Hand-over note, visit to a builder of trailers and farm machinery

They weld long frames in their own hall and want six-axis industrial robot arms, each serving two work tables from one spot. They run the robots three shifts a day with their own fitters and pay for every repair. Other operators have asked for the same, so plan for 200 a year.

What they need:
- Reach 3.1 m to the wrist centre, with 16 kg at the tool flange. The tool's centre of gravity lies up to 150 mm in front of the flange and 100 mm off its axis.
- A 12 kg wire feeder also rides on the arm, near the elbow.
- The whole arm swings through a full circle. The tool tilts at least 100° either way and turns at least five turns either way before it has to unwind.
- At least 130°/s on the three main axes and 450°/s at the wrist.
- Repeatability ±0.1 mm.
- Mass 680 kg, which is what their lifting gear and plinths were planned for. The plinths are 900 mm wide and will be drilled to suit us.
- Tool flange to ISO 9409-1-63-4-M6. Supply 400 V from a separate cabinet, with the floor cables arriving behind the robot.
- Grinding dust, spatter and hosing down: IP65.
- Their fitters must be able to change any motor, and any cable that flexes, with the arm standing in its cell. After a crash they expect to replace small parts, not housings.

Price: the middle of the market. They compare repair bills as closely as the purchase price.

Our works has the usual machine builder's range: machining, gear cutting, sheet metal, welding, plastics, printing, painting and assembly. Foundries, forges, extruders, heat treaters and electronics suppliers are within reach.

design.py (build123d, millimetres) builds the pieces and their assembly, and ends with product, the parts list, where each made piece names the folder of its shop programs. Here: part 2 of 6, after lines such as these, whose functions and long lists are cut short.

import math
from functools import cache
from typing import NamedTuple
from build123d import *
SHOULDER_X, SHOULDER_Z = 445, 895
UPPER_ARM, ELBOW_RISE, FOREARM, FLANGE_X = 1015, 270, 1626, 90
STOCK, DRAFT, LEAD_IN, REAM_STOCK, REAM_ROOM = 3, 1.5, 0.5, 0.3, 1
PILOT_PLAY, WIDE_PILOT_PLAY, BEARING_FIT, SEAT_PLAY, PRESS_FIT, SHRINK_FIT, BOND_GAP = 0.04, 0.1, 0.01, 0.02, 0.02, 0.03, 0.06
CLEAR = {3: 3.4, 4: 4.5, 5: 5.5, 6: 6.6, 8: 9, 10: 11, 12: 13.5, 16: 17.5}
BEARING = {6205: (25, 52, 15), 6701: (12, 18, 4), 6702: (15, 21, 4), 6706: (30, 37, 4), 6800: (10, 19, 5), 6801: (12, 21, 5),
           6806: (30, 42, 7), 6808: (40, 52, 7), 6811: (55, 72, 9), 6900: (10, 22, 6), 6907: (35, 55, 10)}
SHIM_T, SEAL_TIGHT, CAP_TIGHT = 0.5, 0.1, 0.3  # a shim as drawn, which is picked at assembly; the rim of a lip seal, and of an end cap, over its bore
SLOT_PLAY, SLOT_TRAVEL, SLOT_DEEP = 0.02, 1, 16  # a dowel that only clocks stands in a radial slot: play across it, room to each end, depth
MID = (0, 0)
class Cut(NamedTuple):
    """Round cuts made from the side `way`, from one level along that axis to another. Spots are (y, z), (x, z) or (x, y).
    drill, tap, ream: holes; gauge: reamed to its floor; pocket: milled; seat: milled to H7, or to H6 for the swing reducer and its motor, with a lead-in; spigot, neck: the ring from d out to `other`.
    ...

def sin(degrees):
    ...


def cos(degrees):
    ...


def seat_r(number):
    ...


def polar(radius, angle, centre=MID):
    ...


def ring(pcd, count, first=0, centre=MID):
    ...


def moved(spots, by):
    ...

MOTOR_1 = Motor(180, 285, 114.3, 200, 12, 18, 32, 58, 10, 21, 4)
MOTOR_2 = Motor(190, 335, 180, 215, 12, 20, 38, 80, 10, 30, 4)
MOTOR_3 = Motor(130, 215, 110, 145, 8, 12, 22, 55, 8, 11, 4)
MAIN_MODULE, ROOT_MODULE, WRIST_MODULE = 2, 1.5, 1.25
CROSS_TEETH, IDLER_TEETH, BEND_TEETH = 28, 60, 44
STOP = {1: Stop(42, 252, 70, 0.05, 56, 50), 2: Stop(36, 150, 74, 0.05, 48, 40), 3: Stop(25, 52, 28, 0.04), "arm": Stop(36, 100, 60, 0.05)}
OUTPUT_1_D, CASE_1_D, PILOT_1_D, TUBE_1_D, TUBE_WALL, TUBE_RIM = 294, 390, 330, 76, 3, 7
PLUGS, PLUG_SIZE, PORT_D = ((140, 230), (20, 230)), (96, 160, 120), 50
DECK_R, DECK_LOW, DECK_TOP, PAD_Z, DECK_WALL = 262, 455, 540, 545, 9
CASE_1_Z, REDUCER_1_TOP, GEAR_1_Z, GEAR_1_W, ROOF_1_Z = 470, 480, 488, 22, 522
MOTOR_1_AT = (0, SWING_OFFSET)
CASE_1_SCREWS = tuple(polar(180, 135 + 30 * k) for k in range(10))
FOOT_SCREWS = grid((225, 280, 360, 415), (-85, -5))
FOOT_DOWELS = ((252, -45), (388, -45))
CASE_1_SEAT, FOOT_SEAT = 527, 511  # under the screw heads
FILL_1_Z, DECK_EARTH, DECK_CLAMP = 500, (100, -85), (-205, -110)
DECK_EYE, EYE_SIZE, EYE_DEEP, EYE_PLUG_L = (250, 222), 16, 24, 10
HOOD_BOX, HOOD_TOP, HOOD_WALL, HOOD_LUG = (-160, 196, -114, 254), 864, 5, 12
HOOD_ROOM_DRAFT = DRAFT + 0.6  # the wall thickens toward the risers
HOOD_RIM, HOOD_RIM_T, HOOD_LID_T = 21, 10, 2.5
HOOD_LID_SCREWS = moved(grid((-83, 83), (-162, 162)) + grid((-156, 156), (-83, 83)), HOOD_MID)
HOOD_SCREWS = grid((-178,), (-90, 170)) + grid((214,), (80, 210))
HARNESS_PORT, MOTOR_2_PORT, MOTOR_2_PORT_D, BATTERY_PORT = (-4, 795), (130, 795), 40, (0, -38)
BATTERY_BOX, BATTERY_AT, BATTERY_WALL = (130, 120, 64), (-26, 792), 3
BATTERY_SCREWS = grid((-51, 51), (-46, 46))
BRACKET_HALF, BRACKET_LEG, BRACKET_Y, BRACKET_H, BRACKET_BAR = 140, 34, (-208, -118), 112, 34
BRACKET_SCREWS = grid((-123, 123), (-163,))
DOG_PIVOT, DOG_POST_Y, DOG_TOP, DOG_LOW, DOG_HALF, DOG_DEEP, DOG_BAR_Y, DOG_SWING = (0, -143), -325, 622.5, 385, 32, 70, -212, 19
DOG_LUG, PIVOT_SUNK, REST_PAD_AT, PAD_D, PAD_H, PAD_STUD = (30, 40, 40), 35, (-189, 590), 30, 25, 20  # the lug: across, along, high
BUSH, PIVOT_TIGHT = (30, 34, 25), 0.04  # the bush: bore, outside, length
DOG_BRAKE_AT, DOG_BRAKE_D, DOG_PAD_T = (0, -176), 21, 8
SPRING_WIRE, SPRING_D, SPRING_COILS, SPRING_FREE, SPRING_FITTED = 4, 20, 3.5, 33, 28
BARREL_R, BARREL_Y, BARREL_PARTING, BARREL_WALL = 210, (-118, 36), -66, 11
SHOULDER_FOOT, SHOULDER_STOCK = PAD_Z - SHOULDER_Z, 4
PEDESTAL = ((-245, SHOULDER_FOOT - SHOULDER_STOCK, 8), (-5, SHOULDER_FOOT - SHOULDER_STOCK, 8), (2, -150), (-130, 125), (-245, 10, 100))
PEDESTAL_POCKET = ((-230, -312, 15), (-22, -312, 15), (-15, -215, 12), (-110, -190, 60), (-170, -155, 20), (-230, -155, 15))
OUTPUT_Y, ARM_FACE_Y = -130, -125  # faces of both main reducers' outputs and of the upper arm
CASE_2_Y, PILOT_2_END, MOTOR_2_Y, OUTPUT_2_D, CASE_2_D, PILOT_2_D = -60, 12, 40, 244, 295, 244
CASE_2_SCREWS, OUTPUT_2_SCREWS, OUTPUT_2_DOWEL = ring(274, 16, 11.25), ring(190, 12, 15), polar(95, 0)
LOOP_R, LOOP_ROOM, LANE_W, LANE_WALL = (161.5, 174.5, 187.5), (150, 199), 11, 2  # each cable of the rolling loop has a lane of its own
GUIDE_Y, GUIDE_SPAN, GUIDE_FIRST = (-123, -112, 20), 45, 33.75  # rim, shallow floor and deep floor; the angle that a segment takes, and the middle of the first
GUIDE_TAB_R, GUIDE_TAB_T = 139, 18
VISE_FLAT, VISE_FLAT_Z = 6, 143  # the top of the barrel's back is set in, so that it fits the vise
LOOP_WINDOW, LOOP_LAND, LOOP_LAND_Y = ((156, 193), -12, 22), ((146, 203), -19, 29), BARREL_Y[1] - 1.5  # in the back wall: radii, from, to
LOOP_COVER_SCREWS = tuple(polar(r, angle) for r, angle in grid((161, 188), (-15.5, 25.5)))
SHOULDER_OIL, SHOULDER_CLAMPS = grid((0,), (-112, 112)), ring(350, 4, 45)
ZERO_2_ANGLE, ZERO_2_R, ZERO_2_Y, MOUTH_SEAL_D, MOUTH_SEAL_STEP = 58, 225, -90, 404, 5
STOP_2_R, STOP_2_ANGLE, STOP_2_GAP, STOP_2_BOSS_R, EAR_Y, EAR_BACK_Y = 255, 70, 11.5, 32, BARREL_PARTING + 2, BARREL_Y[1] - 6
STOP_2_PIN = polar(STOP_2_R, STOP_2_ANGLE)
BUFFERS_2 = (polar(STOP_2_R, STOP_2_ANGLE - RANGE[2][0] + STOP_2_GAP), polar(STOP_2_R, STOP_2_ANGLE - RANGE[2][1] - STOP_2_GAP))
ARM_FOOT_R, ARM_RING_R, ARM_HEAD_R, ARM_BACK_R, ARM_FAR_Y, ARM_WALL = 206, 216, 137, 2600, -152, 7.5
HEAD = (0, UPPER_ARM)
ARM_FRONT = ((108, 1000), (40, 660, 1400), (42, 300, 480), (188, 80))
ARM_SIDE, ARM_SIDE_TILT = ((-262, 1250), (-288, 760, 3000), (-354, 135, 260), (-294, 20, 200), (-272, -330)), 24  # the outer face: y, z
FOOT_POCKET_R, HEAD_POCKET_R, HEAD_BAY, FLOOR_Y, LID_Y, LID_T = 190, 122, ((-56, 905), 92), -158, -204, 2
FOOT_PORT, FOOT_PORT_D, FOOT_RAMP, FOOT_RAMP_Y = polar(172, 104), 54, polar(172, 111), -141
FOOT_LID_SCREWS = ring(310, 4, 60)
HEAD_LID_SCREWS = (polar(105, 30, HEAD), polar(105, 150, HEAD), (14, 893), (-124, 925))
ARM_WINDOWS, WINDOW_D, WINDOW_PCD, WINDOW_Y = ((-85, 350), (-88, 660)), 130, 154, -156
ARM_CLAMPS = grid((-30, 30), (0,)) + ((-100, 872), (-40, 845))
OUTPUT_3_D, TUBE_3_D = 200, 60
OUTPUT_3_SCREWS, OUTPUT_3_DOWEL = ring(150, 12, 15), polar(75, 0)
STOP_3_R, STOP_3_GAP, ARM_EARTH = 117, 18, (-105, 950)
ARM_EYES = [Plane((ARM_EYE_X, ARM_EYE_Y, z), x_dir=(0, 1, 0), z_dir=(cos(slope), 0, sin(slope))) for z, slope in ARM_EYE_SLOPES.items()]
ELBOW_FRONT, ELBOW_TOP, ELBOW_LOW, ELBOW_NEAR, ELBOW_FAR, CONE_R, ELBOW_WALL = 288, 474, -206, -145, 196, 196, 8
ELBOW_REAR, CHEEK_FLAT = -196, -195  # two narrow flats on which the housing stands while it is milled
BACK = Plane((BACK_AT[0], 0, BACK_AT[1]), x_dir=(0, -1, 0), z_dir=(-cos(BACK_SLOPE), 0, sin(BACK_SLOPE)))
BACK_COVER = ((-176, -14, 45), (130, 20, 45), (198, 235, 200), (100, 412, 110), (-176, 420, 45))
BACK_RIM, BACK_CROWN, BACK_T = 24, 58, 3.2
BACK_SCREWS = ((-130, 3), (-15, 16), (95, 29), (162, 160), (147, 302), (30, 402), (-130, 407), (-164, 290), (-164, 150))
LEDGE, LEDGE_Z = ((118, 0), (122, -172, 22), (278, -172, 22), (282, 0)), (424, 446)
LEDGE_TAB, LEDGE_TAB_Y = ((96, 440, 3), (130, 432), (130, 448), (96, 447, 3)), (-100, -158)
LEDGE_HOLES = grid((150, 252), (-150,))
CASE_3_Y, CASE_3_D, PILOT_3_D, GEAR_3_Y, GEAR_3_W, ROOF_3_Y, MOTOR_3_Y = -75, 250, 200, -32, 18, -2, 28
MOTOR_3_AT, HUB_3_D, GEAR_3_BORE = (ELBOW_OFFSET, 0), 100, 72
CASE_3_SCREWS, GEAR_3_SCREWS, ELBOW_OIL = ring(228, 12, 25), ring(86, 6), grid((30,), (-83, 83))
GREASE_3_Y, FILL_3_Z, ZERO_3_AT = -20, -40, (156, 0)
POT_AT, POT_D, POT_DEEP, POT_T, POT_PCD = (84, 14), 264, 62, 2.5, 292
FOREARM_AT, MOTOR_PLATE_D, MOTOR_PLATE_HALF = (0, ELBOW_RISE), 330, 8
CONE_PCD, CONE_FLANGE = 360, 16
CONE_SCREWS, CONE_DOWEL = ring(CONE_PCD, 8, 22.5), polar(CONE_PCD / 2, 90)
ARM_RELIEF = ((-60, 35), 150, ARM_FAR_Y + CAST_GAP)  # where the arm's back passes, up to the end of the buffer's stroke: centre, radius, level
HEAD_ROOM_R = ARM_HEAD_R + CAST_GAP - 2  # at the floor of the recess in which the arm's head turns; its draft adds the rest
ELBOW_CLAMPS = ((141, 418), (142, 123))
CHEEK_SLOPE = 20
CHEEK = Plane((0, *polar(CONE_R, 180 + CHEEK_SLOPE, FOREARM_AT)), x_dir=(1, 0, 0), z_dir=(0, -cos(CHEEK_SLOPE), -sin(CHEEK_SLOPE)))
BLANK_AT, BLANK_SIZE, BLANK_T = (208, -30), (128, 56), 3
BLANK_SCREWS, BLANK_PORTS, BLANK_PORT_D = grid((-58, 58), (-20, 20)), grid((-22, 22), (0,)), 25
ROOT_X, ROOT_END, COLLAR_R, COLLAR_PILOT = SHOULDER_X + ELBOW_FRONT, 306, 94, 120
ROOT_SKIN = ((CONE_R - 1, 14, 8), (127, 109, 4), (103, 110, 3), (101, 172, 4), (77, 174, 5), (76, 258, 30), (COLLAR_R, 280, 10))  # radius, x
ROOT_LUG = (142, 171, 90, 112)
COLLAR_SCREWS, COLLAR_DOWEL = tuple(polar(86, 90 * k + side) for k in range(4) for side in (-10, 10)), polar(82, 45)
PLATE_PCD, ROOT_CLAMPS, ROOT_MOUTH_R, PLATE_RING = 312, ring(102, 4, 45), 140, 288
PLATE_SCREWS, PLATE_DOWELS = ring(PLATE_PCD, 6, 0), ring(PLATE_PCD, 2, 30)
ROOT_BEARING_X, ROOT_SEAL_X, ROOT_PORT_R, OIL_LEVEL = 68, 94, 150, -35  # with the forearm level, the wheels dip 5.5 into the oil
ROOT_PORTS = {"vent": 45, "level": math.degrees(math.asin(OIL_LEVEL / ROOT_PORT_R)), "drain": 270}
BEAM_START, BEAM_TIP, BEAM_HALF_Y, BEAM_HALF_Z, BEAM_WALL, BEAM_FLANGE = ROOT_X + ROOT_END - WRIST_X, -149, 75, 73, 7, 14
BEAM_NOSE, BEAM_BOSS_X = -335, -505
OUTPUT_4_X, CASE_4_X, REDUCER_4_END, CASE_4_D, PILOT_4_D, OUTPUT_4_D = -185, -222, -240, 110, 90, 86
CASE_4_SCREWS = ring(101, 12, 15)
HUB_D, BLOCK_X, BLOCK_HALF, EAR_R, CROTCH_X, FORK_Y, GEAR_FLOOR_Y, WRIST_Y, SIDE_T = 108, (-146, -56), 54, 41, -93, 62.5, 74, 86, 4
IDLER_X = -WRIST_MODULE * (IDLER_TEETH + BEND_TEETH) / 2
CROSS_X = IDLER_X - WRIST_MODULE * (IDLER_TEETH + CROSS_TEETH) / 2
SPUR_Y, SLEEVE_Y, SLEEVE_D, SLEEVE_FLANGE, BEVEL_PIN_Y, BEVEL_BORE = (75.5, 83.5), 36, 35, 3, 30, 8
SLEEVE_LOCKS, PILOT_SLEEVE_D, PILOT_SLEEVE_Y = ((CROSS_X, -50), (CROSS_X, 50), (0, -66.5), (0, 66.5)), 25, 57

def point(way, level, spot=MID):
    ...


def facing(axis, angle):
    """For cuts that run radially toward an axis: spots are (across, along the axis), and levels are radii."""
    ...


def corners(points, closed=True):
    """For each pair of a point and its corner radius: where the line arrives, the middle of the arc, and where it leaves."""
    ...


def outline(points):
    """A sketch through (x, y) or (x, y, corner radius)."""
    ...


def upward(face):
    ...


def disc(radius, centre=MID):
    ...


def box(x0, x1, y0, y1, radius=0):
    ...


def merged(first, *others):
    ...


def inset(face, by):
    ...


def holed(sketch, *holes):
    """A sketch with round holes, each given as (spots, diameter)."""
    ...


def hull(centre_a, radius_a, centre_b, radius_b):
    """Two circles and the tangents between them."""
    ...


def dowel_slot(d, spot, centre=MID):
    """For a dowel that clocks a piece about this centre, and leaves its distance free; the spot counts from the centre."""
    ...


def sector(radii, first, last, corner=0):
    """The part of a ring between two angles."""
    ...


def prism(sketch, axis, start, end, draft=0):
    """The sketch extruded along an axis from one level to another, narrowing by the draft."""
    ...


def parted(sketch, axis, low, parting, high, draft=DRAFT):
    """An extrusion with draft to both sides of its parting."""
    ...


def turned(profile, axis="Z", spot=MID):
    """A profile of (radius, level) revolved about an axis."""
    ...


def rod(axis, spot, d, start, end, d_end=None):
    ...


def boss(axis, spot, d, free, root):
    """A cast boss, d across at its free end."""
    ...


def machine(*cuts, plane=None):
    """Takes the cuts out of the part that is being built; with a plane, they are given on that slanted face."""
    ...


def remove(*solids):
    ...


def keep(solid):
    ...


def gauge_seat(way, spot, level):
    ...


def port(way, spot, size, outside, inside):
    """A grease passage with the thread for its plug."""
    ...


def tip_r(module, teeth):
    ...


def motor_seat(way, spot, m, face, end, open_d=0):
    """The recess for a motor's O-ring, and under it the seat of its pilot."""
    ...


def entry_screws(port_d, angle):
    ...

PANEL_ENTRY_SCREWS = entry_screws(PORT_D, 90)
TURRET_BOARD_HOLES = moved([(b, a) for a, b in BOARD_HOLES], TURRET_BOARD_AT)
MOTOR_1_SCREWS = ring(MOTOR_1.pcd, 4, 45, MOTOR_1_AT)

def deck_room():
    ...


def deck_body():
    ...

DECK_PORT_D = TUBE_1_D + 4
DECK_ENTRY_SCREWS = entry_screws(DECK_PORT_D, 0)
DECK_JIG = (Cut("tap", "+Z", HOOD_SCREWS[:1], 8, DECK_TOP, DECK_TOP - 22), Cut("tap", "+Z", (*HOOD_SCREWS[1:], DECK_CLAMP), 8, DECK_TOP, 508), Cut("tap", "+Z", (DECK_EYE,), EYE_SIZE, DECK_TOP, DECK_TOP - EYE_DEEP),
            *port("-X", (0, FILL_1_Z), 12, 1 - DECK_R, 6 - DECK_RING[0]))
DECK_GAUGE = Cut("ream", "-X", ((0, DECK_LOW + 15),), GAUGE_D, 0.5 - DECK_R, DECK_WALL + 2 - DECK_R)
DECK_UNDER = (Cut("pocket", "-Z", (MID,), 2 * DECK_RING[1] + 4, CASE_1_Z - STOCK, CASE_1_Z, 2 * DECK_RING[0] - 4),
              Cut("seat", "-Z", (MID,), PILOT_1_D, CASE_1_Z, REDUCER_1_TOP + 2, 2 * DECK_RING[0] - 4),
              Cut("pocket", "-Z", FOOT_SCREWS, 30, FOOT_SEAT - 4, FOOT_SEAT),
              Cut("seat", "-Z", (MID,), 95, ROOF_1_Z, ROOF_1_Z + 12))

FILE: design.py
DECK_OVER = (Cut("pocket", "+Z", (MID,), DECK_PORT_D, PAD_Z, ROOF_1_Z + 11),
             *motor_seat("+Z", MOTOR_1_AT, MOTOR_1, PAD_Z, PAD_Z - 5),
             Cut("pocket", "+Z", (MOTOR_1_AT,), 66, PAD_Z - 5, REDUCER_1_TOP + 4),
             Cut("pocket", "+Z", CASE_1_SCREWS, 20, PAD_Z, CASE_1_SEAT),
             Cut("seat", "+Z", (DOG_PIVOT,), BUSH[0] - PIVOT_TIGHT, PAD_Z, PAD_Z - PIVOT_SUNK),
             Cut("drill", "+Z", CASE_1_SCREWS, CLEAR[12], CASE_1_SEAT, CASE_1_Z - 1),
             Cut("drill", "+Z", FOOT_SCREWS, CLEAR[16], PAD_Z, FOOT_SEAT - 1),
             Cut("ream", "+Z", FOOT_DOWELS, 16, PAD_Z, PAD_Z - 20),
             Cut("tap", "+Z", MOTOR_1_SCREWS, 12, PAD_Z, PAD_Z - 20),
             Cut("tap", "+Z", BRACKET_SCREWS, 16, PAD_Z, PAD_Z - 26),
             Cut("tap", "+Z", DECK_ENTRY_SCREWS, 6, PAD_Z, PAD_Z - 12),
             Cut("tap", "+Z", (DECK_EARTH,), 6, DECK_TOP, DECK_TOP - 10),
             Cut("tap", "+Z", TURRET_BOARD_HOLES, 3, DECK_TOP, DECK_TOP - 8))


def make_turret_deck():
    with BuildPart() as part:
        add(deck_body())
        remove(deck_room())
        split(bisect_by=Plane.XY.offset(PAD_Z), keep=Keep.BOTTOM)
        machine(*DECK_JIG, *DECK_UNDER, *DECK_OVER, DECK_GAUGE)
    return part.part


def shoulder_outline():
    sketch = merged(disc(BARREL_R), outline(PEDESTAL))
    return upward(sketch.fillet_2d(30, [v for v in sketch.vertices() if abs(math.hypot(v.X, v.Y) - BARREL_R) < 0.01 and v.X < BARREL_R - 1]))


def zero_lug(radius):
    """On barrel and arm; it carries a gauge seat of axis 2."""
    return hull(polar(ZERO_2_R - 9, ZERO_2_ANGLE), 9, polar(radius - 8, ZERO_2_ANGLE), 15)


def vise_flat(y, z):
    return prism(outline([(y + 1, z - 1), (y + 1, 300), (y - VISE_FLAT, 300), (y - VISE_FLAT, z + VISE_FLAT)]), "X", -300, 300)


@cache
def shoulder_body():
    near, far = BARREL_Y
    with BuildPart() as part:
        add(parted(shoulder_outline(), "Y", near - STOCK, BARREL_PARTING, far, 1))
        remove(vise_flat(far, VISE_FLAT_Z))
        fillet([e for e in part.edges() if e.bounding_box().min.Y > far - VISE_FLAT - 1 and abs(e.center().X) + abs((e % 0).Z) > 0.01], 4)
        add(boss("Y", MID, 280, MOTOR_2_Y + SHOULDER_STOCK, far - 1))
        add([prism(hull(spot, STOP_2_BOSS_R + 1, (spot[0] * 0.75, spot[1] * 0.75), 48), "Y", BARREL_PARTING, EAR_BACK_Y, 1) for spot in BUFFERS_2])
        add(parted(zero_lug(BARREL_R), "Y", ZERO_2_Y - 20, BARREL_PARTING, BARREL_PARTING + 6, 2))
    return part.part


SHOULDER_PORT = (HARNESS_PORT[0], HARNESS_PORT[1] - SHOULDER_Z)


@cache
def shoulder_room():
    """The reducer's pocket, the ring in which the harness rolls, its window, and the harness port."""
    back, (inner, outer) = BARREL_Y[1] - BARREL_WALL, LOOP_ROOM
    mouth, seat = BARREL_Y[0] - 60, CASE_2_Y - STOCK
    with BuildPart() as part:
        add(turned([(0, mouth), (outer + 3, mouth), (outer - 1, back, 6), (inner + 1, back, 6), (inner - 1, seat), (PILOT_2_D / 2 - STOCK, seat),
                    (PILOT_2_D / 2 - STOCK - 1, PILOT_2_END - STOCK), (MOTOR_2.pilot / 2 - STOCK, PILOT_2_END - STOCK), (MOTOR_2.pilot / 2 - STOCK - 1, 80), (0, 80)], "Y"))
        remove(vise_flat(back, VISE_FLAT_Z - VISE_FLAT))
        y, z = SHOULDER_PORT
        add(prism(box(y - 27, y + 27, z - 32, z + 32, 12), "X", PEDESTAL[0][0] + 16, -140))
        add(prism(sector(*LOOP_WINDOW, 8), "Y", back - 8, BARREL_Y[1] + 1))
    return part.part


@cache
def shoulder_pocket():
    return prism(outline(PEDESTAL_POCKET), "Y", BARREL_Y[1] + 40, BARREL_Y[0] + BARREL_WALL, DRAFT)


SHOULDER_JIG = (Cut("tap", "+Y", SHOULDER_CLAMPS, 8, BARREL_Y[1], BARREL_Y[1] - BARREL_WALL - 3), Cut("drill", "-X", (SHOULDER_PORT,), PORT_D, PEDESTAL[0][0], PEDESTAL[0][0] + 17))
ZERO_2_SIDE, SHOULDER_GAUGE = facing("Y", ZERO_2_ANGLE), gauge_seat("+Z", (0, ZERO_2_Y), ZERO_2_R)
SHOULDER_NEAR = (Cut("pocket", "-Y", (MID,), 2 * LOOP_ROOM[0] + 4, CASE_2_Y - STOCK, CASE_2_Y, PILOT_2_D - 10),
                 Cut("seat", "-Y", (MID,), PILOT_2_D, CASE_2_Y, PILOT_2_END - STOCK - 1, PILOT_2_D - 10),
                 Cut("pocket", "-Y", BUFFERS_2, STOP[2].d + 14, BARREL_PARTING, EAR_Y),
                 Cut("seat", "-Y", BUFFERS_2, STOP[2].d, EAR_Y, EAR_Y + STOP[2].sunk),
                 Cut("drill", "-Y", BUFFERS_2, 16, EAR_Y + STOP[2].sunk, EAR_BACK_Y + 1),  # to drive a bent pin out
                 Cut("tap", "-Y", CASE_2_SCREWS, 12, CASE_2_Y, CASE_2_Y + 28))
SHOULDER_FAR = (Cut("pocket", "+Y", (MID,), 290, MOTOR_2_Y + SHOULDER_STOCK, MOTOR_2_Y, MOTOR_2.pilot - 10),
                *motor_seat("+Y", MID, MOTOR_2, MOTOR_2_Y, PILOT_2_END - STOCK - 2, MOTOR_2.pilot - 10),
                Cut("tap", "+Y", ring(MOTOR_2.pcd, 4, 45), 12, MOTOR_2_Y, MOTOR_2_Y - 18),
                Cut("tap", "+Y", SHOULDER_OIL, 8, MOTOR_2_Y, 5),
                Cut("tap", "+Y", LOOP_COVER_SCREWS, 6, LOOP_LAND_Y, BARREL_Y[1] - BARREL_WALL - 2))
FOOT_HOLE, FOOT_DOWEL_END = moved(FOOT_DOWELS, (-SHOULDER_X, 0))[0], SHOULDER_FOOT + 22
FOOT_SLOT = dowel_slot(16, (math.dist(*FOOT_DOWELS), 0), FOOT_HOLE)
SHOULDER_UNDER = (Cut("tap", "-Z", moved(FOOT_SCREWS, (-SHOULDER_X, 0)), 16, SHOULDER_FOOT, SHOULDER_FOOT + 29),
                  Cut("ream", "-Z", (FOOT_HOLE,), 16, SHOULDER_FOOT, FOOT_DOWEL_END))


def make_shoulder_housing():
    with BuildPart() as part:
        add(shoulder_body())
        remove(shoulder_room(), shoulder_pocket())
        keep(prism(box(-400, 400, BARREL_Y[0], 100), "Z", SHOULDER_FOOT, 400))
        remove(prism(sector(*LOOP_LAND, 11), "Y", LOOP_LAND_Y, BARREL_Y[1]))
        machine(*SHOULDER_JIG, *SHOULDER_NEAR, *SHOULDER_FAR, *SHOULDER_UNDER)
        remove(prism(FOOT_SLOT, "Z", SHOULDER_FOOT, FOOT_DOWEL_END))
        machine(SHOULDER_GAUGE, plane=ZERO_2_SIDE)
    return part.part


GUIDE_TURNS = tuple(GUIDE_FIRST + GUIDE_SPAN * k for k in range(8))  # five shallow segments, two deep ones and the last
GUIDE_TABS = (-GUIDE_SPAN / 4, GUIDE_SPAN / 4)
GUIDE_EAR = CASE_2_Y - GUIDE_Y[1] - LANE_WALL  # the underside of the shallow segments
GUIDE_SCREWS = tuple(polar(GUIDE_TAB_R, turn + angle) for turn in GUIDE_TURNS for angle in GUIDE_TABS)


def loop_guide(floor_y, draft=0, open_half=False):
    """A segment of the three lanes in which the harness slides and rolls round the shoulder reducer; levels count from the reducer's seat toward the arm"""
    rim, floor, seat, half = CASE_2_Y - GUIDE_Y[0], CASE_2_Y - floor_y, CASE_FLANGE[2], GUIDE_SPAN / 2 - 0.1
    inner, outer = LOOP_R[0] - LANE_W / 2 - LANE_WALL, LOOP_R[-1] + LANE_W / 2 + LANE_WALL
    lanes = lambda first, low: [prism(sector((r - LANE_W / 2, r + LANE_W / 2), first, half + 1), "Z", low, rim, -draft) for r in LOOP_R]
    with BuildPart() as part:
        add(prism(sector((inner, outer), -half, half), "Z", floor - LANE_WALL, rim, draft))
        for angle in GUIDE_TABS:  # an ear on a post, between the heads of the reducer's screws
            add(prism(hull(polar(GUIDE_TAB_R, angle), 7, polar(inner, angle), 12), "Z", GUIDE_EAR if draft else GUIDE_EAR - 5, seat + GUIDE_TAB_T, draft))
            add(boss("Z", polar(GUIDE_TAB_R, angle), 10, seat, GUIDE_EAR))
            remove(rod("Z", polar(GUIDE_TAB_R, angle), CLEAR[5] + 0.4, seat, GUIDE_EAR, CLEAR[5]))
        remove(*lanes(-half - 1, floor))
        if open_half:
            remove(*lanes(0, floor - LANE_WALL))
        machine(Cut("drill", "+Z", tuple(polar(GUIDE_TAB_R, angle) for angle in GUIDE_TABS), CLEAR[5], seat + GUIDE_TAB_T, GUIDE_EAR))
    return part.part


@cache
def make_shallow_guide():
    return loop_guide(GUIDE_Y[1], draft=0.8)


@cache
def make_deep_guide():
    """Its lanes are too deep and narrow for a mould."""
    return loop_guide(GUIDE_Y[2])


def make_end_guide():
    """Its lanes are open toward the loop cover."""
    return loop_guide(GUIDE_Y[2], open_half=True)


def hood_wall(side):
    """The outside of the hood's rear (-1) or front (1) wall."""
    return Plane((HOOD_BOX[side > 0], 0, DECK_TOP), x_dir=(0, side, 0), z_dir=(side * cos(DRAFT), 0, sin(DRAFT)))


def hood_plan(within, corner):
    x0, x1, y0, y1 = HOOD_BOX
    return box(x0 + within, x1 - within, y0 + within, y1 - within, corner)


def hood_opening():
    """The swing motor and the turret's board come out through it, while hood and harness stay"""
    return holed(hood_plan(HOOD_RIM, 45), (HOOD_LID_SCREWS, 24))


@cache
def hood_room():
    with BuildPart() as part:
        add(prism(inset(box(*HOOD_BOX, 22), HOOD_WALL), "Z", DECK_TOP - 1, HOOD_TOP - HOOD_RIM_T, HOOD_ROOM_DRAFT))
        fillet(part.edges().group_by(Axis.Z)[-1], 4)
        add(prism(hood_opening(), "Z", HOOD_TOP - HOOD_RIM_T - 1, HOOD_TOP + 1))
    return part.part


@cache
def hood_body():
    with BuildPart() as part:
        add(prism(box(*HOOD_BOX, 22), "Z", DECK_TOP, HOOD_TOP, DRAFT))
        fillet(part.edges().group_by(Axis.Z)[-1], 2)
        add([prism(hull(spot, 12, (spot[0] * 0.85, spot[1]), 16), "Z", DECK_TOP, DECK_TOP + HOOD_LUG, 3) for spot in HOOD_SCREWS])
    return part.part


BATTERY_SPOT = (-BATTERY_AT[0], BATTERY_AT[1] - DECK_TOP)
HOOD_OVER = (Cut("drill", "+Z", HOOD_SCREWS, CLEAR[8], DECK_TOP + HOOD_LUG, DECK_TOP - 1), Cut("tap", "+Z", HOOD_LID_SCREWS, 6, HOOD_TOP, HOOD_TOP - HOOD_RIM_T - 3),
             Cut("drill", "+X", (HARNESS_PORT,), PORT_D, HOOD_BOX[1] - 5, HOOD_BOX[1] - 19))
HOOD_INSIDE = Plane((HOOD_BOX[1] - HOOD_WALL - (HARNESS_PORT[1] - DECK_TOP + 1) * sin(HOOD_ROOM_DRAFT) / cos(HOOD_ROOM_DRAFT), *HARNESS_PORT),
                    x_dir=(0, -1, 0), z_dir=(-cos(HOOD_ROOM_DRAFT), 0, -sin(HOOD_ROOM_DRAFT)))  # behind the harness port
HOOD_ENTRY_TAPS = Cut("tap", "-Z", PANEL_ENTRY_SCREWS, 6, -9, 3)
HOOD_FRONT = (Cut("drill", "+Z", moved((MOTOR_2_PORT,), (0, -DECK_TOP)), MOTOR_2_PORT_D, 0, -11),)
HOOD_REAR = (Cut("tap", "+Z", moved(BATTERY_SCREWS, BATTERY_SPOT), 5, 0, -11), Cut("tap", "+Z", moved((BATTERY_PORT,), BATTERY_SPOT), 8, 0, -11))


def make_motor_hood():
    with BuildPart() as part:
        add(hood_body())
        remove(hood_room())
        machine(*HOOD_OVER)
        machine(*HOOD_FRONT, plane=hood_wall(1))
        machine(*HOOD_REAR, plane=hood_wall(-1))
        machine(HOOD_ENTRY_TAPS, plane=HOOD_INSIDE)
    return part.part


@cache
def dog_casting():
    """The stop dog of axis 1 gives way to either side, so that the turret makes a full turn."""
    y, low, (_, pivot), half = DOG_POST_Y, DOG_LOW, DOG_PIVOT, DOG_HALF
    hub, under = BUSH[1] / 2 + 8, DOG_TOP - 2 - DOG_DEEP
    side = [(pivot + hub, PAD_Z - 2, 6), (pivot + hub, DOG_TOP + STOCK, 6), (pivot - 52, DOG_TOP + STOCK), (pivot - 58, DOG_TOP - 2), (y - 24, DOG_TOP - 2, 8), (y - 24, low + 10),
            (y + 24, low + 10), (y + 24, under, 12), (pivot - 48, under, 4), (pivot - 40, PAD_Z - 2, 4)]
    touch = (BRACKET_HALF - BRACKET_LEG - PAD_H + (DOG_BAR_Y - pivot) * sin(DOG_SWING)) / cos(DOG_SWING), DOG_BAR_Y
    with BuildPart() as part:
        add(parted(outline(side), "X", -half, 0, half))
        add(parted(box(y - 32, y + 32, low, low + 40, 8), "X", -92, 0, 92))
        add(parted(box(y - 8, y - 8 + DOG_LUG[1] - 1, low - DOG_LUG[2], low + 20, 6), "X", -DOG_LUG[0] / 2, 0, DOG_LUG[0] / 2))  # meets the buffer on the base
        add(parted(box(DOG_BAR_Y - 15, DOG_BAR_Y + 15, REST_PAD_AT[1] - 20, REST_PAD_AT[1] + 20, 7), "X", -touch[0] - 4, 0, touch[0] + 4))
        add(prism(outline([(0, low + 20), (-84, low + 20), (-84, low + 44, 10), (2 - half, low + 160), (0, low + 160)]), "Y", y - 30, y + 30) & prism(box(y - 20, y + 20, low, 600, 12), "X", 0, -100, DRAFT))
        facet = (polar(17, 90 - DOG_SWING, touch), (touch[0] + 12, DOG_BAR_Y), (touch[0] + 12, DOG_BAR_Y - 17), polar(17, 270 - DOG_SWING, touch))  # lies flat on the rest pad
        heel = ((4, pivot + hub + 1), (half + 2, pivot + hub + 1), (half + 2, pivot + hub - 11))  # clears the hood
        remove(*(prism(outline([(side * x, y) for x, y in corner]), "Z", PAD_Z - 5, DOG_TOP + 5) for corner in (facet, heel) for side in (-1, 1)))
    return part.part


DOG_PAD_Z = PAD_Z + BRACKET_H - BRACKET_BAR - DOG_PAD_T
DOG_OVER = (Cut("pocket", "+Z", (DOG_PIVOT,), 140, DOG_TOP + STOCK, DOG_TOP), Cut("seat", "+Z", (DOG_PIVOT,), BUSH[1], DOG_TOP, PAD_Z - 3),
            Cut("seat", "+Z", (DOG_BRAKE_AT,), DOG_BRAKE_D, DOG_TOP, DOG_PAD_Z - SPRING_FITTED))
DOG_UNDER = (Cut("pocket", "-Z", (DOG_PIVOT,), 116, PAD_Z - 2, PAD_Z + 0.5),)


def make_stop_dog():
    with BuildPart() as part:
        add(dog_casting())
        machine(*DOG_OVER, *DOG_UNDER)
    return part.part


def make_dog_spring():
    with BuildPart() as part:
        add(turned(steps([(SPRING_D - 2 * SPRING_WIRE, 0, SPRING_FITTED)], [(SPRING_D, 0, SPRING_FITTED)])))
    return part.part


# ---------------------------------------------------------------- upper arm
@cache
def arm_outline():
    """Foot, head and the bowed shank between them; the back is one arc that touches both."""
    to_foot, to_head = ARM_BACK_R - ARM_FOOT_R, ARM_BACK_R - ARM_HEAD_R
    centre_z = (to_foot ** 2 - to_head ** 2 + UPPER_ARM ** 2) / (2 * UPPER_ARM)
    centre = Vector(math.sqrt(to_foot ** 2 - centre_z ** 2), centre_z)
    low, high = (centre + (Vector(*end) - centre).normalized() * ARM_BACK_R for end in (MID, HEAD))
    neck, toe = Vector(*polar(ARM_HEAD_R, -50, HEAD)), Vector(*polar(ARM_FOOT_R, 30))
    front = corners([(neck, 0), *((Vector(x, z), r) for x, z, r in ARM_FRONT[1:-1]), (toe, 0)], closed=False)
    edges = [Edge.make_three_point_arc(toe, (0, -ARM_FOOT_R), low), Edge.make_three_point_arc(low, centre - Vector(ARM_BACK_R, 0), high),
             Edge.make_three_point_arc(high, (ARM_HEAD_R, UPPER_ARM), neck)]
    edges += [Edge.make_three_point_arc(*bend) for bend in front[1:-1]] + [Edge.make_line(a[2], b[0]) for a, b in zip(front, front[1:])]
    return upward(Face(Wire(edges)))


def arm_side(wall):
    """All that lies within the arm's outer face."""
    return prism(outline([(p[0] + wall, *p[1:]) for p in ARM_SIDE] + [(0, ARM_SIDE[-1][1]), (0, ARM_SIDE[0][1])]), "X", -900, 400).rotate(Axis.Y, ARM_SIDE_TILT)


def head_pocket(grown=0):
    return hull(HEAD, HEAD_POCKET_R + grown, HEAD_BAY[0], HEAD_BAY[1] + grown)


@cache
def arm_body():
    with BuildPart() as recesses:
        add([prism(sketch, "Y", -370, FLOOR_Y, DRAFT) for sketch in (disc(FOOT_POCKET_R + 2), head_pocket(4))])
        fillet(recesses.edges().group_by(Axis.Y)[-1], 5)
        remove(*(boss("Y", spot, 24, LID_Y - 2, FLOOR_Y + 1) for spot in FOOT_LID_SCREWS + HEAD_LID_SCREWS))
    with BuildPart() as part:
        add(prism(arm_outline(), "Y", ARM_FAR_Y, -380, 1))
        keep(arm_side(0))
        fillet([e for e in part.edges() if e.bounding_box().max.Y < -260], 6)
        add(turned([(0, ARM_FAR_Y - 1), (ARM_FOOT_R - 4, ARM_FAR_Y - 1), (ARM_FOOT_R - 4, ARM_FAR_Y - 9), (ARM_RING_R, ARM_FAR_Y), (ARM_RING_R - 1, ARM_FACE_Y + STOCK), (70, ARM_FACE_Y + STOCK), (62, -138), (0, -138)], "Y"))
        add(rod("Y", HEAD, 2 * ARM_HEAD_R - 1, ARM_FAR_Y, ARM_FACE_Y + STOCK, 2 * ARM_HEAD_R - 3))
        add(prism(hull(STOP_2_PIN, STOP_2_BOSS_R, polar(STOP_2_R - 45, STOP_2_ANGLE + 8), 36), "Y", ARM_FAR_Y, ARM_FAR_Y - STOP["arm"].sunk - 8, 2))
        add(prism(zero_lug(ARM_RING_R), "Y", ARM_FAR_Y, ARM_FACE_Y - MOUTH_SEAL_STEP + 1, 2))
        remove(recesses.part)
    return part.part


@cache
def arm_room():
    """The hollow of the shank, its two windows, and the ports through which the harness passes to the recesses."""
    with BuildPart() as part:
        add(prism(inset(arm_outline(), ARM_WALL), "Y", ARM_FAR_Y - 11, -380, 1))
        keep(arm_side(ARM_WALL))
        keep(prism(box(-300, 300, 120, 900), "Y", -400, 0))
        remove(rod("Y", MID, 2 * (FOOT_POCKET_R + 11), -400, 0), prism(head_pocket(13), "Y", -400, 0))
        remove(boss("Y", STOP_2_PIN, 2 * STOP_2_BOSS_R - 2, ARM_FAR_Y - STOP["arm"].sunk - 8, ARM_FAR_Y))
        remove(*(boss("Y", spot, WINDOW_PCD + 26, ARM_FAR_Y - 18, ARM_FAR_Y) for spot in ARM_WINDOWS))
        remove(*(eye.location * boss("Z", MID, 30, -EYE_DEEP - beyond, 0) for eye, beyond in zip(ARM_EYES, (12, 30))))  # the upper boss runs into the head's wall
        add([rod("Y", spot, WINDOW_D, ARM_FAR_Y - 30, ARM_FAR_Y + 50) for spot in ARM_WINDOWS])
        add([prism(box(x - 36, x + 36, LID_Y + 3, FLOOR_Y - 7, 8), "Z", low, high) for x, low, high in ((FOOT_PORT[0], 150, 230), (HEAD_BAY[0][0], 775, 850))])
    return part.part


ARM_WINDOW_SCREWS = tuple(spot for centre in ARM_WINDOWS for spot in ring(WINDOW_PCD, 4, 45, centre))
STOP_3_PIN = polar(STOP_3_R, 270, HEAD)
ARM_JIG = (Cut("tap", "-Y", ARM_CLAMPS, 8, FLOOR_Y, -135), Cut("tap", "-Y", (ARM_EARTH,), 6, FLOOR_Y, FLOOR_Y + 10))
EYE_TAP = Cut("tap", "+Z", (MID,), EYE_SIZE, 0.5, -EYE_DEEP)
ARM_GAUGES = gauge_seat("+Z", (0, ARM_FAR_Y + 11), ZERO_2_R), gauge_seat("+X", (ARM_FAR_Y - 14, UPPER_ARM), ARM_HEAD_R)

ARM_FAR = (Cut("pocket", "+Y", (MID,), 2 * ARM_RING_R + 4, ARM_FACE_Y + STOCK, ARM_FACE_Y, 120),
           Cut("spigot", "+Y", (MID,), MOUTH_SEAL_D, ARM_FACE_Y, ARM_FACE_Y - MOUTH_SEAL_STEP, 2 * ZERO_2_R + 4),
           Cut("pocket", "+Y", (HEAD,), 2 * ARM_HEAD_R + 4, ARM_FACE_Y + STOCK, ARM_FACE_Y),
           Cut("seat", "+Y", (MID,), OUTPUT_2_D, ARM_FACE_Y, OUTPUT_Y, 120),
           Cut("seat", "+Y", (HEAD,), OUTPUT_3_D, ARM_FACE_Y, OUTPUT_Y),
           Cut("seat", "+Y", (HEAD,), TUBE_3_D + 2 * TUBE_RIM, OUTPUT_Y, OUTPUT_Y - 5),
           Cut("pocket", "+Y", (HEAD,), TUBE_3_D + 2, OUTPUT_Y - 5, FLOOR_Y - 1),
           Cut("pocket", "+Y", (FOOT_PORT,), FOOT_PORT_D, ARM_FACE_Y, LID_Y + 6),
           Cut("pocket", "+Y", (FOOT_RAMP,), FOOT_PORT_D, ARM_FACE_Y, FOOT_RAMP_Y),
           Cut("pocket", "+Y", ARM_WINDOWS, WINDOW_PCD + 22, ARM_FAR_Y, WINDOW_Y, WINDOW_D),
           Cut("drill", "+Y", OUTPUT_2_SCREWS, CLEAR[16], OUTPUT_Y, FLOOR_Y - 1),
           Cut("drill", "+Y", moved(OUTPUT_3_SCREWS, HEAD), CLEAR[12], OUTPUT_Y, FLOOR_Y - 1),
           Cut("seat", "+Y", (STOP_2_PIN,), STOP["arm"].d, ARM_FAR_Y, ARM_FAR_Y - STOP["arm"].sunk),
           Cut("seat", "+Y", (STOP_3_PIN,), STOP[3].d, ARM_FACE_Y, ARM_FACE_Y - STOP[3].sunk),
           Cut("tap", "+Y", ARM_WINDOW_SCREWS, 6, WINDOW_Y, ARM_FAR_Y - 21))
ARM_SLOTS = {"shoulder": dowel_slot(12, OUTPUT_2_DOWEL), "elbow": dowel_slot(12, OUTPUT_3_DOWEL, HEAD)}
ARM_NEAR = (Cut("pocket", "-Y", OUTPUT_2_SCREWS, 28, FLOOR_Y - 1, FLOOR_Y + 1.5),
            Cut("pocket", "-Y", moved(OUTPUT_3_SCREWS, HEAD), 22, FLOOR_Y - 1, FLOOR_Y + 1.5),
            Cut("pocket", "-Y", FOOT_LID_SCREWS + HEAD_LID_SCREWS, 26, LID_Y - 2, LID_Y),
            Cut("tap", "-Y", FOOT_LID_SCREWS + HEAD_LID_SCREWS, 6, LID_Y, LID_Y + 13))


def make_upper_arm():
    with BuildPart() as part:
        add(arm_body())
        remove(arm_room())
        machine(*ARM_JIG, *ARM_FAR, *ARM_NEAR, ARM_GAUGES[1])
        remove(*(prism(slot, "Y", OUTPUT_Y, OUTPUT_Y - SLOT_DEEP) for slot in ARM_SLOTS.values()))
        machine(ARM_GAUGES[0], plane=ZERO_2_SIDE)
        for eye in ARM_EYES:
            machine(EYE_TAP, plane=eye)
    return part.part


# ---------------------------------------------------------------- elbow housing
def elbow_form(wall, back):
    """The housing's shape, `wall` inside its skin and `back` inside its slanted rear."""
    front, top, low = ELBOW_FRONT - 4 - wall, ELBOW_TOP - wall, ELBOW_LOW + wall
    side = outline([(front, top, 26 - wall), (low, top, 30), (low, low, 190 - wall), (front, low, 280 - wall)])
    near, radius = ELBOW_NEAR + wall, CONE_R - wall
    touch = polar(radius, 180 + CHEEK_SLOPE, FOREARM_AT)
    cheek = merged(disc(radius, FOREARM_AT), outline([touch, (touch[0] + 190 * sin(CHEEK_SLOPE), touch[1] - 190 * cos(CHEEK_SLOPE)), (0, 40), FOREARM_AT]))
    with BuildPart() as part:
        add(parted(side, "Y", near, 0, ELBOW_FAR - wall, 1))
        fillet(part.edges().group_by(Axis.Y)[0], 22 - wall)
        fillet(part.edges().group_by(Axis.Y)[-1], 14 - wall)
        keep(prism(outline([(-200, -300), (300, -300), (300, 600), (0, 600), (0, top + 6), (-70, top + 2, 130), (near + 4, top - 90), (-200, top - 90)]), "X", -400, 400))
        add(prism(cheek, "X", -200, front - 4) & prism(box(CHEEK_FLAT + wall, 0, 0, 600), "X", -400, 400))
        keep(parted(box(ELBOW_REAR - STOCK + back, 400, -400, 600), "Y", -250, 0, 250, 1))
        split(bisect_by=BACK.offset(-back), keep=Keep.BOTTOM)
    return part.part


SEGMENT_SEAT = 25  # above the seat of the reducer's case
SEGMENT_ROOM_Y = CASE_3_Y - SEGMENT_SEAT + 3


@cache
def elbow_body():
    with BuildPart() as part:
        add(elbow_form(0, 0))
        add(rod("X", FOREARM_AT, 2 * CONE_R - 3, ELBOW_FRONT - 30, ELBOW_FRONT + STOCK))
        with BuildPart(mode=Mode.PRIVATE) as ledge:
            add(prism(outline(LEDGE), "Z", 400, 460) & prism(box(0, 400, LEDGE_Z[0] - 3, LEDGE_Z[1] + 3), "Y", 0, -180, 1))
            fillet([e for e in ledge.edges() if e.center().Y < -1 and e.bounding_box().size.Z < 10], 7)
        add([ledge.part, prism(outline(LEDGE_TAB), "Y", *LEDGE_TAB_Y, 1)])
        remove(turned([(0, -220), (HEAD_ROOM_R + 4, -220), (HEAD_ROOM_R, SEGMENT_ROOM_Y), (CASE_3_D / 2 - 2, SEGMENT_ROOM_Y), (CASE_3_D / 2 - STOCK, CASE_3_Y - STOCK), (PILOT_3_D / 2 - STOCK, CASE_3_Y - STOCK),
                       (PILOT_3_D / 2 - STOCK - 2, ROOF_3_Y, 5), (0, ROOF_3_Y)], "Y"))
        remove(boss("Y", ARM_RELIEF[0], 2 * ARM_RELIEF[1], ARM_RELIEF[2], -220))
    return part.part


@cache
def elbow_room():
    """The room for four motors, with its three openings."""
    with BuildPart() as part:
        add(elbow_form(ELBOW_WALL, 12))
        remove(turned([(0, -200), (HEAD_ROOM_R + 13, -200), (HEAD_ROOM_R + 9, SEGMENT_ROOM_Y + 7), (133, SEGMENT_ROOM_Y + 17), (131, -40, 10), (114, -30, 10), (112, MOTOR_3_Y - 4, 6), (0, MOTOR_3_Y - 4)], "Y"))
        remove(boss("Y", ARM_RELIEF[0], 2 * (ARM_RELIEF[1] + ELBOW_WALL), ARM_RELIEF[2] + ELBOW_WALL + 2, -220))
        remove(boss("Y", MOTOR_3_AT, 164, MOTOR_3_Y + STOCK, -5), boss("Y", MOTOR_3_AT, 76, 0, -60), boss("Y", MID, 116, MOTOR_3_Y, 0))
        remove(rod("Z", (0, GREASE_3_Y), 24, ELBOW_LOW, -100), rod("X", (GREASE_3_Y, FILL_3_Z), 24, ELBOW_LOW, -100))  # round the grease passages
        remove(rod("X", FOREARM_AT, 2 * CONE_R + 4, ELBOW_FRONT - 26, 400))
        remove(boss("Y", POT_AT, POT_PCD + 20, ELBOW_FAR - 15, ELBOW_FAR), boss("Y", ZERO_3_AT, 26, ELBOW_NEAR + 14, ELBOW_NEAR))
        add(rod("X", FOREARM_AT, MOTOR_PLATE_D - 2 * STOCK, ELBOW_FRONT - 27, ELBOW_FRONT + 50))
        add(rod("Y", POT_AT, POT_D, ELBOW_FAR - 16, ELBOW_FAR + 50))
        add(prism(inset(outline(BACK_COVER), BACK_RIM), "Z", -13, 50).moved(BACK.location))
    return part.part


MOTOR_3_SCREWS = ring(MOTOR_3.pcd, 4, 45, MOTOR_3_AT)
POT_SCREWS = ring(POT_PCD, 6, 0, POT_AT)
ELBOW_JIG = (Cut("tap", "+Y", ELBOW_OIL, 8, MOTOR_3_Y - 4, ROOF_3_Y - 3), Cut("tap", "+X", ELBOW_CLAMPS, 8, ELBOW_FRONT + STOCK, ELBOW_FRONT - 24),
             Cut("tap", "+Z", LEDGE_HOLES, 8, LEDGE_Z[1] + 1, LEDGE_Z[1] - 13))
ELBOW_PORT_D = TUBE_3_D + 4
ELBOW_ENTRY_SCREWS = entry_screws(ELBOW_PORT_D, 90)
ELBOW_PORTS = (*port("-Z", (0, GREASE_3_Y), 12, ELBOW_LOW, -90), *port("-X", (GREASE_3_Y, FILL_3_Z), 12, ELBOW_REAR, -80), gauge_seat("-Y", ZERO_3_AT, ELBOW_NEAR))
ELBOW_NEAR_CUTS = (Cut("pocket", "-Y", (MID,), CASE_3_D + 2, SEGMENT_ROOM_Y, CASE_3_Y, PILOT_3_D - 10),
                   Cut("seat", "-Y", (MID,), PILOT_3_D, CASE_3_Y, -38, PILOT_3_D - 10),
                   Cut("seat", "-Y", (MID,), 75, ROOF_3_Y, ROOF_3_Y + 8),
                   Cut("pocket", "-Y", (MID,), ELBOW_PORT_D, ROOF_3_Y + 8, MOTOR_3_Y + STOCK + 1),
                   Cut("tap", "-Y", CASE_3_SCREWS, 10, CASE_3_Y, CASE_3_Y + 23))
ELBOW_FAR_CUTS = (Cut("pocket", "+Y", (MOTOR_3_AT,), 166, MOTOR_3_Y + STOCK, MOTOR_3_Y),
                  Cut("tap", "+Y", ELBOW_ENTRY_SCREWS, 6, MOTOR_3_Y, MOTOR_3_Y - 14),
                  *motor_seat("+Y", MOTOR_3_AT, MOTOR_3, MOTOR_3_Y, MOTOR_3_Y - 5),
                  Cut("pocket", "+Y", (MOTOR_3_AT,), 54, MOTOR_3_Y - 5, GEAR_3_Y - 4),
                  Cut("tap", "+Y", MOTOR_3_SCREWS, 8, MOTOR_3_Y, MOTOR_3_Y - 20),
                  Cut("tap", "+Y", POT_SCREWS, 6, ELBOW_FAR, ELBOW_FAR - 18))
ELBOW_FRONT_CUTS = (Cut("pocket", "+X", (FOREARM_AT,), 2 * CONE_R + 2, ELBOW_FRONT + STOCK, ELBOW_FRONT, MOTOR_PLATE_D - 10),
                    Cut("seat", "+X", (FOREARM_AT,), MOTOR_PLATE_D, ELBOW_FRONT, ELBOW_FRONT - 28, MOTOR_PLATE_D - 10),
                    Cut("tap", "+X", moved(CONE_SCREWS, FOREARM_AT), 10, ELBOW_FRONT, ELBOW_FRONT - 29),
                    Cut("ream", "+X", moved((CONE_DOWEL,), FOREARM_AT), 8, ELBOW_FRONT, ELBOW_FRONT - 12))
ELBOW_BACK = (Cut("tap", "+Z", BACK_SCREWS, 6, 0, -15),)
ELBOW_CHEEK = (Cut("tap", "+Z", moved(BLANK_SCREWS, BLANK_AT), 4, 0, -10), Cut("drill", "+Z", moved(BLANK_PORTS, BLANK_AT), BLANK_PORT_D, 0, -10))


def make_elbow_housing():
    with BuildPart() as part:
        add(elbow_body())
        remove(elbow_room())
        split(bisect_by=Plane.YZ.offset(ELBOW_REAR), keep=Keep.TOP)
        machine(*ELBOW_JIG, *ELBOW_NEAR_CUTS, *ELBOW_FAR_CUTS, *ELBOW_FRONT_CUTS, *ELBOW_PORTS)
        machine(*ELBOW_BACK, plane=BACK)
        machine(*ELBOW_CHEEK, plane=CHEEK)
    return part.part


# ---------------------------------------------------------------- forearm
@cache
def root_body():
    with BuildPart() as part:
        add(turned([(0, -STOCK), (CONE_R - 1, -STOCK), *ROOT_SKIN, (COLLAR_R, ROOT_END + STOCK), (0, ROOT_END + STOCK)], "X"))
        add(parted(box(*ROOT_LUG, 6), "Y", -14, 0, 14, 8))
    return part.part


@cache
def root_room():
    """Gear chamber, bearing boss and the way of the shafts."""
    return turned([(0, -50), (ROOT_MOUTH_R, -50), (ROOT_MOUTH_R, 14, 3), (146, 18, 3), (146, 26, 3), (154, 32, 3), (154, 56, 8), (122, 98, 8), (46, 98, 5), (44, ROOT_BEARING_X - 4), (33.5, ROOT_BEARING_X - 4), (33.5, 84), (31, 87), (31, 100), (29.5, 102), (29.5, 110), (93, 110, 4),
                   (92, 163, 4), (68, 165, 8), (67, 272, 8), (COLLAR_PILOT / 2 - STOCK, 286), (COLLAR_PILOT / 2 - STOCK, ROOT_END + 50), (0, ROOT_END + 50)], "X")


ROOT_JIG = (Cut("tap", "-X", ROOT_CLAMPS, 8, 92, 115),)
ROOT_REAR = (Cut("pocket", "-X", (MID,), 2 * CONE_R + 4, -STOCK, 0, 2 * ROOT_MOUTH_R - 4),
             Cut("seat", "-X", (MID,), MOTOR_PLATE_D, 0, MOTOR_PLATE_HALF, 2 * ROOT_MOUTH_R - 4),
             Cut("pocket", "-X", (MID,), 92, ROOT_BEARING_X - 5, ROOT_BEARING_X - 2, 58),
             Cut("seat", "-X", (MID,), 2 * seat_r(6811), ROOT_BEARING_X - 2, ROOT_BEARING_X + 2 * BEARING[6811][2], 58),
             Cut("seat", "-X", (MID,), 68, ROOT_BEARING_X + 2 * BEARING[6811][2], ROOT_SEAL_X + 8, 58),
             Cut("tap", "-X", PLATE_SCREWS, 6, MOTOR_PLATE_HALF, MOTOR_PLATE_HALF + 14),
             Cut("ream", "-X", PLATE_DOWELS, 6, MOTOR_PLATE_HALF, MOTOR_PLATE_HALF + 12),
             Cut("drill", "-X", CONE_SCREWS, CLEAR[10], 0, 46),
             Cut("ream", "-X", (CONE_DOWEL,), 8, 0, 13))
ROOT_FRONT = (Cut("pocket", "+X", (MID,), 2 * COLLAR_R + 4, ROOT_END + STOCK, ROOT_END, COLLAR_PILOT - 10),
              Cut("seat", "+X", (MID,), COLLAR_PILOT, ROOT_END, ROOT_END - 7, COLLAR_PILOT - 10),
              Cut("tap", "+X", COLLAR_SCREWS, 8, ROOT_END, ROOT_END - 19),
              Cut("ream", "+X", (COLLAR_DOWEL,), 8, ROOT_END, ROOT_END - 12))
ROOT_SKIRT = (Cut("drill", "+X", CONE_SCREWS, 18, 50, CONE_FLANGE),)
ROOT_PORT = Cut("tap", "+Z", (MID,), 8, 0, -15)


def cone_skin(angle):
    """The plane that touches the cone at one of its three oil ports."""
    (r0, x0, _), (r1, x1, _) = ROOT_SKIN[:2]
    x = x0 + (x1 - x0) * (r0 - ROOT_PORT_R) / (r0 - r1)
    return Plane(point("X", x, polar(ROOT_PORT_R, angle)), z_dir=point("X", r0 - r1, polar(x1 - x0, angle)))


def make_forearm_root():
    with BuildPart() as part:
        add(root_body())
        remove(root_room())
        machine(*ROOT_JIG, *ROOT_REAR, *ROOT_FRONT, *ROOT_SKIRT)
        for angle in ROOT_PORTS.values():
            machine(ROOT_PORT, plane=cone_skin(angle))
    return part.part


def beam_section(wall, corner):
    y, z = BEAM_HALF_Y - wall, BEAM_HALF_Z - wall
    return outline([(-y, 4 - z, corner), (0, -z, 300), (y, 4 - z, corner), (y, z - 4, corner), (0, z, 300), (-y, z - 4, corner)])


@cache
def beam_body():
    root, nose_r = BEAM_START + BEAM_FLANGE, BEAM_HALF_Z + 2
    with BuildPart() as part:
        add(prism(beam_section(0, 14), "X", root, BEAM_NOSE + 10))
        keep(turned([(0, root), (70, root), (70, root + 10), (110, root + 60), (110, 0), (0, 0)], "X"))
        add(turned([(0, BEAM_START - 8), (COLLAR_PILOT / 2 + STOCK, BEAM_START - 8), (COLLAR_PILOT / 2 + STOCK, BEAM_START - STOCK), (COLLAR_R, BEAM_START - STOCK + 1),
                    (COLLAR_R, root + 1), (72, root + 2, 3), (72, root + 40), (0, root + 40)], "X"))
        nose = outline([(BEAM_NOSE, -nose_r), (BEAM_TIP, -nose_r, nose_r), (BEAM_TIP, nose_r, nose_r), (BEAM_NOSE, nose_r)])
        with BuildPart(mode=Mode.PRIVATE) as tip:
            add(parted(nose, "Y", -BEAM_HALF_Y, 0, BEAM_HALF_Y))
            fillet(tip.edges().group_by(Axis.Y)[0] + tip.edges().group_by(Axis.Y)[-1], 6)
        add(tip.part)
        add(parted(box(BEAM_BOSS_X - 11, BEAM_BOSS_X + 11, BEAM_HALF_Z - 6, BEAM_HALF_Z + 6, 4), "Y", -10, 0, 10, 8))
    return part.part


@cache
def beam_room():
    with BuildPart() as part:
        add(prism(beam_section(BEAM_WALL, 12), "X", BEAM_START, CASE_4_X - 18))
        keep(turned([(0, BEAM_START), (50, BEAM_START), (50, BEAM_START + 14), (64, BEAM_START + 30), (104, BEAM_START + 82), (104, CASE_4_X - 50), (44, CASE_4_X - 18), (0, CASE_4_X - 18)], "X"))
        add(turned([(0, BEAM_START - 60), (51, BEAM_START - 60), (51, BEAM_START + 40), (PILOT_4_D / 2 - STOCK, BEAM_START + 60), (PILOT_4_D / 2 - STOCK, CASE_4_X + STOCK),
                    (CASE_4_D / 2 - 1, CASE_4_X + STOCK), (CASE_4_D / 2 - 1, BEAM_TIP + 60), (0, BEAM_TIP + 60)], "X"))
    return part.part


BEAM_REAR = (Cut("pocket", "-X", (MID,), COLLAR_PILOT + 10, BEAM_START - 8, BEAM_START - 5, 100),
             Cut("spigot", "-X", (MID,), COLLAR_PILOT - WIDE_PILOT_PLAY, BEAM_START - 5, BEAM_START, 2 * COLLAR_R + 4),
             Cut("neck", "-X", (MID,), 153, BEAM_START + BEAM_FLANGE, BEAM_START + BEAM_FLANGE + 6, 200),
             Cut("drill", "-X", COLLAR_SCREWS, CLEAR[8], BEAM_START, BEAM_START + BEAM_FLANGE + 1),
             Cut("ream", "-X", (COLLAR_DOWEL,), 8, BEAM_START, BEAM_START + BEAM_FLANGE + 1))
BEAM_FRONT = (Cut("pocket", "+X", (MID,), CASE_4_D + 3, BEAM_TIP + 1, CASE_4_X, PILOT_4_D - 8),
              Cut("seat", "+X", (MID,), PILOT_4_D, CASE_4_X, REDUCER_4_END - 4, PILOT_4_D - 8))
BEAM_JIG = (Cut("tap", "+X", CASE_4_SCREWS, 4, CASE_4_X, CASE_4_X - 11), gauge_seat("+Z", (CASE_4_X - 10, 0), BEAM_HALF_Z + 2))


def make_forearm():
    with BuildPart() as part:
        add(beam_body())
        remove(beam_room())
        machine(*BEAM_REAR, *BEAM_FRONT, *BEAM_JIG)
    return part.part


# ---------------------------------------------------------------- wrist housings
@cache
def wrist_side(rear=BLOCK_X[0]):
    front = BLOCK_X[1]
    return outline([(rear, -BLOCK_HALF), (front, -BLOCK_HALF, 2), (front, -EAR_R, 10.5), (EAR_R, -EAR_R, EAR_R),
                    (EAR_R, EAR_R, EAR_R), (front, EAR_R, 10.5), (front, BLOCK_HALF, 2), (rear, BLOCK_HALF)])


GEAR_ROOMS = ((22.5, (CROSS_X, 0)), (tip_r(WRIST_MODULE, IDLER_TEETH) + 1.5, (IDLER_X, 0)), (31, MID))


@cache
def gear_pocket():
    """Room for the three spur gears under each side cover."""
    sketch = merged(*(disc(*room) for room in GEAR_ROOMS))
    return upward(sketch.fillet_2d(4, [v for v in sketch.vertices() if abs(v.Y) > 1]))


FORK_GAP = (CROTCH_X, 60, -FORK_Y, FORK_Y, 10.5)
SLEEVE_FLOOR_Y = GEAR_FLOOR_Y - SLEEVE_FLANGE - SHIM_T


# The seats of the bend axis in both ears are bored in line, from the near side.
FORK_SEATS = {1: Cut("seat", "+Y", (MID,), PILOT_SLEEVE_D, GEAR_FLOOR_Y - 2, FORK_Y - 1), -1: Cut("seat", "-Y", (MID,), SLEEVE_D, -SLEEVE_FLOOR_Y, 1 - FORK_Y)}
